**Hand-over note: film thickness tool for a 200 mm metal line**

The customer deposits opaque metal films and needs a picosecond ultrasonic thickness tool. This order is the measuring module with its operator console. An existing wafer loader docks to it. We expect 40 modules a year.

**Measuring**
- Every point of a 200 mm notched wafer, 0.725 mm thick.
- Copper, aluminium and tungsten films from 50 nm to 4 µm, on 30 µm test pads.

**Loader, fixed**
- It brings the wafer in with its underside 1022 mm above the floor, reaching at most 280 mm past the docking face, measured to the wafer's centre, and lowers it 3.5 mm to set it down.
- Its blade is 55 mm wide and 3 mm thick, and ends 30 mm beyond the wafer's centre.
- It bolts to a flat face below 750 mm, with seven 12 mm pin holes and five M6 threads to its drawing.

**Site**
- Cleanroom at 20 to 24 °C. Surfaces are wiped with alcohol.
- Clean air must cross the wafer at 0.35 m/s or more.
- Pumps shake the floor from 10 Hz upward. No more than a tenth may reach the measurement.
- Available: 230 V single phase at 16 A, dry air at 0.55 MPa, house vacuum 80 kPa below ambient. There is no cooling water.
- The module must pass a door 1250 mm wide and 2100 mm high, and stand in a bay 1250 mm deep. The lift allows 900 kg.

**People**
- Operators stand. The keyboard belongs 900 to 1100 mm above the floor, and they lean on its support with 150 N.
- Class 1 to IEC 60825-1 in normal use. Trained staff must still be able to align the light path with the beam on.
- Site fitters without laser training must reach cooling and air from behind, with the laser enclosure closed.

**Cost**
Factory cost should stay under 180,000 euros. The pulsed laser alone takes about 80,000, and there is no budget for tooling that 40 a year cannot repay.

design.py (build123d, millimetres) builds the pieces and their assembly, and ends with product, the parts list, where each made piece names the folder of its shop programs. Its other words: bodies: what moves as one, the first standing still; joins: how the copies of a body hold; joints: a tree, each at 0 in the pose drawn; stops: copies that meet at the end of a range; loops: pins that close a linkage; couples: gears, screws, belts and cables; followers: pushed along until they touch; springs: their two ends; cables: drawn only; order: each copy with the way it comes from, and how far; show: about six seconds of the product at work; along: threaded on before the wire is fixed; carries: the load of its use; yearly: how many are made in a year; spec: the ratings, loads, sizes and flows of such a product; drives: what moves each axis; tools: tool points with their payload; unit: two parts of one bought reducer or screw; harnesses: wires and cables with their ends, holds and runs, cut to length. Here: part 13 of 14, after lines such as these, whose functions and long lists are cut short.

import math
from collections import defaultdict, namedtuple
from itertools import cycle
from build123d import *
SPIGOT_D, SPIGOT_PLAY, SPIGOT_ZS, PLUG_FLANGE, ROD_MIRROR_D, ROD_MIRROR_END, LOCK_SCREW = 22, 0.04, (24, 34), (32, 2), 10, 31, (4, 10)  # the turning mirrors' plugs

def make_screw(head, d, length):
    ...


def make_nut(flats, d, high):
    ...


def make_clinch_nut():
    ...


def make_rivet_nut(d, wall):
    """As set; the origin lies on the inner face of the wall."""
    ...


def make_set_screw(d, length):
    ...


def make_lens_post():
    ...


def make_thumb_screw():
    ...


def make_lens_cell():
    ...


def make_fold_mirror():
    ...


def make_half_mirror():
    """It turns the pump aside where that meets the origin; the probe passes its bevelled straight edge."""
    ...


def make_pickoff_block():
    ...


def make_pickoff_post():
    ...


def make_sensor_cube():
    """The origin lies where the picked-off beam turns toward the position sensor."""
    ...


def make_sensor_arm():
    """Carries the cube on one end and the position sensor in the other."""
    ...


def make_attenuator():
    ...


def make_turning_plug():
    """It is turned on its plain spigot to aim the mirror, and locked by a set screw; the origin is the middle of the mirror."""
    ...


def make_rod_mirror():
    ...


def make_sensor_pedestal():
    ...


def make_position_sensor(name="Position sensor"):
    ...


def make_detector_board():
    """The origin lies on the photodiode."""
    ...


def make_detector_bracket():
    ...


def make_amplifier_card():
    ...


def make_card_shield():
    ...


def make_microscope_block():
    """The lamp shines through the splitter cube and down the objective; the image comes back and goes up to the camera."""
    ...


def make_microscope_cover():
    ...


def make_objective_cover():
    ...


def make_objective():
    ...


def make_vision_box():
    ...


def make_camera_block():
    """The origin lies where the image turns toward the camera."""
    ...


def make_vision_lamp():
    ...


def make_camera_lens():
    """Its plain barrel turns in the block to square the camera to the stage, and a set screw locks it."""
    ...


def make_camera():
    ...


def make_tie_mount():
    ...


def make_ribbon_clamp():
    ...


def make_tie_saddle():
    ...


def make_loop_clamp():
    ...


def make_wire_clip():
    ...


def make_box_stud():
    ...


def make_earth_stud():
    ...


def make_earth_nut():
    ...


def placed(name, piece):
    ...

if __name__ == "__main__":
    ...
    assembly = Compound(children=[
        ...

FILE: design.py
        *placed("Fold mirror", make_fold_mirror()),  # Fold mirror
        *placed("Pickoff post", make_pickoff_post()),  # Pickoff post
        *placed("Pickoff block", make_pickoff_block()),  # Pickoff block
        *placed("Half mirror", make_half_mirror()),  # Half mirror
        *placed("Lens post", make_lens_post()),  # Lens post
        *placed("Lens cell", make_lens_cell()),  # Lens cell
        *placed("Thumb screw", make_thumb_screw()),  # Thumb screw
        *placed("Sensor cube", make_sensor_cube()),  # Sensor cube
        *placed("Sensor arm", make_sensor_arm()),  # Sensor arm
        *placed("Attenuator", make_attenuator()),  # Attenuator
        *placed("Sensor pedestal", make_sensor_pedestal()),  # Sensor pedestal
        *placed("Position sensor", make_position_sensor()),  # Position sensor
        *placed("Turning plug", make_turning_plug()),  # Turning plug
        *placed("Rod mirror", make_rod_mirror()),  # Rod mirror
        *placed("Lock screw", make_set_screw(*LOCK_SCREW)),  # Lock screw
        *placed("Detector board", make_detector_board()),  # Detector board
        *placed("Detector bracket", make_detector_bracket()),  # Detector bracket
        *placed("Amplifier card", make_amplifier_card()),  # Amplifier card
        *placed("Card shield", make_card_shield()),  # Card shield
        *placed("Microscope block", make_microscope_block()),  # Microscope block
        *placed("Microscope cover", make_microscope_cover()),  # Microscope cover
        *placed("Objective cover", make_objective_cover()),  # Objective cover
        *placed("Jack screw", make_set_screw(3, 10)),  # Jack screw
        *placed("Jack nut", make_nut(5.5, 3, 2.4)),  # Jack nut
        *placed("Objective", make_objective()),  # Objective
        *placed("Vision box", make_vision_box()),  # Vision box
        *placed("Vision lamp", make_vision_lamp()),  # Vision lamp
        *placed("Camera block", make_camera_block()),  # Camera block
        *placed("Camera lens", make_camera_lens()),  # Camera lens
        *placed("Camera", make_camera()),  # Camera
        *placed("Tie mount", make_tie_mount()),  # Tie mount
        *placed("Ribbon clamp", make_ribbon_clamp()),  # Ribbon clamp
        *placed("Wire clip", make_wire_clip()),  # Wire clip
        *placed("Tie saddle", make_tie_saddle()),  # Tie saddle
        *placed("Loop clamp", make_loop_clamp()),  # Loop clamp
        *placed("Earth stud", make_earth_stud()),  # Earth stud
        *placed("Box stud", make_box_stud()),  # Box stud
        *placed("Earth nut", make_earth_nut()),  # Earth nut
        *placed("Clinch nut", make_clinch_nut()),  # Clinch nut
        *placed("Rivet nut M4 grip 2", make_rivet_nut(4, 2)),  # Rivet nut M4 grip 2
        *placed("Rivet nut M5 grip 2", make_rivet_nut(5, 2)),  # Rivet nut M5 grip 2
        *placed("Rivet nut M5 grip 3", make_rivet_nut(5, 3)),  # Rivet nut M5 grip 3
        *placed("Rivet nut M5 grip 4", make_rivet_nut(5, 4)),  # Rivet nut M5 grip 4
        *placed("Rivet nut M8 grip 4", make_rivet_nut(8, 4)),  # Rivet nut M8 grip 4
        *placed("Button screw M3x5", make_screw("Button", 3, 5)),  # Button screw M3x5
        *placed("Button screw M3x6", make_screw("Button", 3, 6)),  # Button screw M3x6
        *placed("Button screw M3x10", make_screw("Button", 3, 10)),  # Button screw M3x10
        *placed("Button screw M3x16", make_screw("Button", 3, 16)),  # Button screw M3x16
        *placed("Button screw M4x6", make_screw("Button", 4, 6)),  # Button screw M4x6
        *placed("Button screw M4x8", make_screw("Button", 4, 8)),  # Button screw M4x8
        *placed("Button screw M5x10", make_screw("Button", 5, 10)),  # Button screw M5x10
        *placed("Button screw M5x12", make_screw("Button", 5, 12)),  # Button screw M5x12
        *placed("Button screw M5x16", make_screw("Button", 5, 16)),  # Button screw M5x16
        *placed("Button screw M5x20", make_screw("Button", 5, 20)),  # Button screw M5x20
        *placed("Button screw M8x12", make_screw("Button", 8, 12)),  # Button screw M8x12
        *placed("Button screw M8x20", make_screw("Button", 8, 20)),  # Button screw M8x20
        *placed("Cap screw M2.5x8", make_screw("Cap", 2.5, 8)),  # Cap screw M2.5x8
        *placed("Cap screw M3x5", make_screw("Cap", 3, 5)),  # Cap screw M3x5
        *placed("Cap screw M3x10", make_screw("Cap", 3, 10)),  # Cap screw M3x10
        *placed("Cap screw M3x12", make_screw("Cap", 3, 12)),  # Cap screw M3x12
        *placed("Cap screw M3x20", make_screw("Cap", 3, 20)),  # Cap screw M3x20
        *placed("Cap screw M3x30", make_screw("Cap", 3, 30)),  # Cap screw M3x30
        *placed("Cap screw M4x10", make_screw("Cap", 4, 10)),  # Cap screw M4x10
        *placed("Cap screw M4x16", make_screw("Cap", 4, 16)),  # Cap screw M4x16
        *placed("Cap screw M4x20", make_screw("Cap", 4, 20)),  # Cap screw M4x20
        *placed("Cap screw M4x35", make_screw("Cap", 4, 35)),  # Cap screw M4x35
        *placed("Cap screw M5x16", make_screw("Cap", 5, 16)),  # Cap screw M5x16
        *placed("Cap screw M5x50", make_screw("Cap", 5, 50)),  # Cap screw M5x50
        *placed("Cap screw M6x20", make_screw("Cap", 6, 20)),  # Cap screw M6x20
        *placed("Cap screw M6x25", make_screw("Cap", 6, 25)),  # Cap screw M6x25
        *placed("Cap screw M6x80", make_screw("Cap", 6, 80)),  # Cap screw M6x80
        *placed("Cap screw M8x30", make_screw("Cap", 8, 30)),  # Cap screw M8x30
        *placed("Cap screw M8x160", make_screw("Cap", 8, 160)),  # Cap screw M8x160
        *placed("Cap screw M10x35", make_screw("Cap", 10, 35)),  # Cap screw M10x35
    ])

product = {
    "name": "Picosecond ultrasonic film thickness tool, 200 mm",
    "yearly": 40,
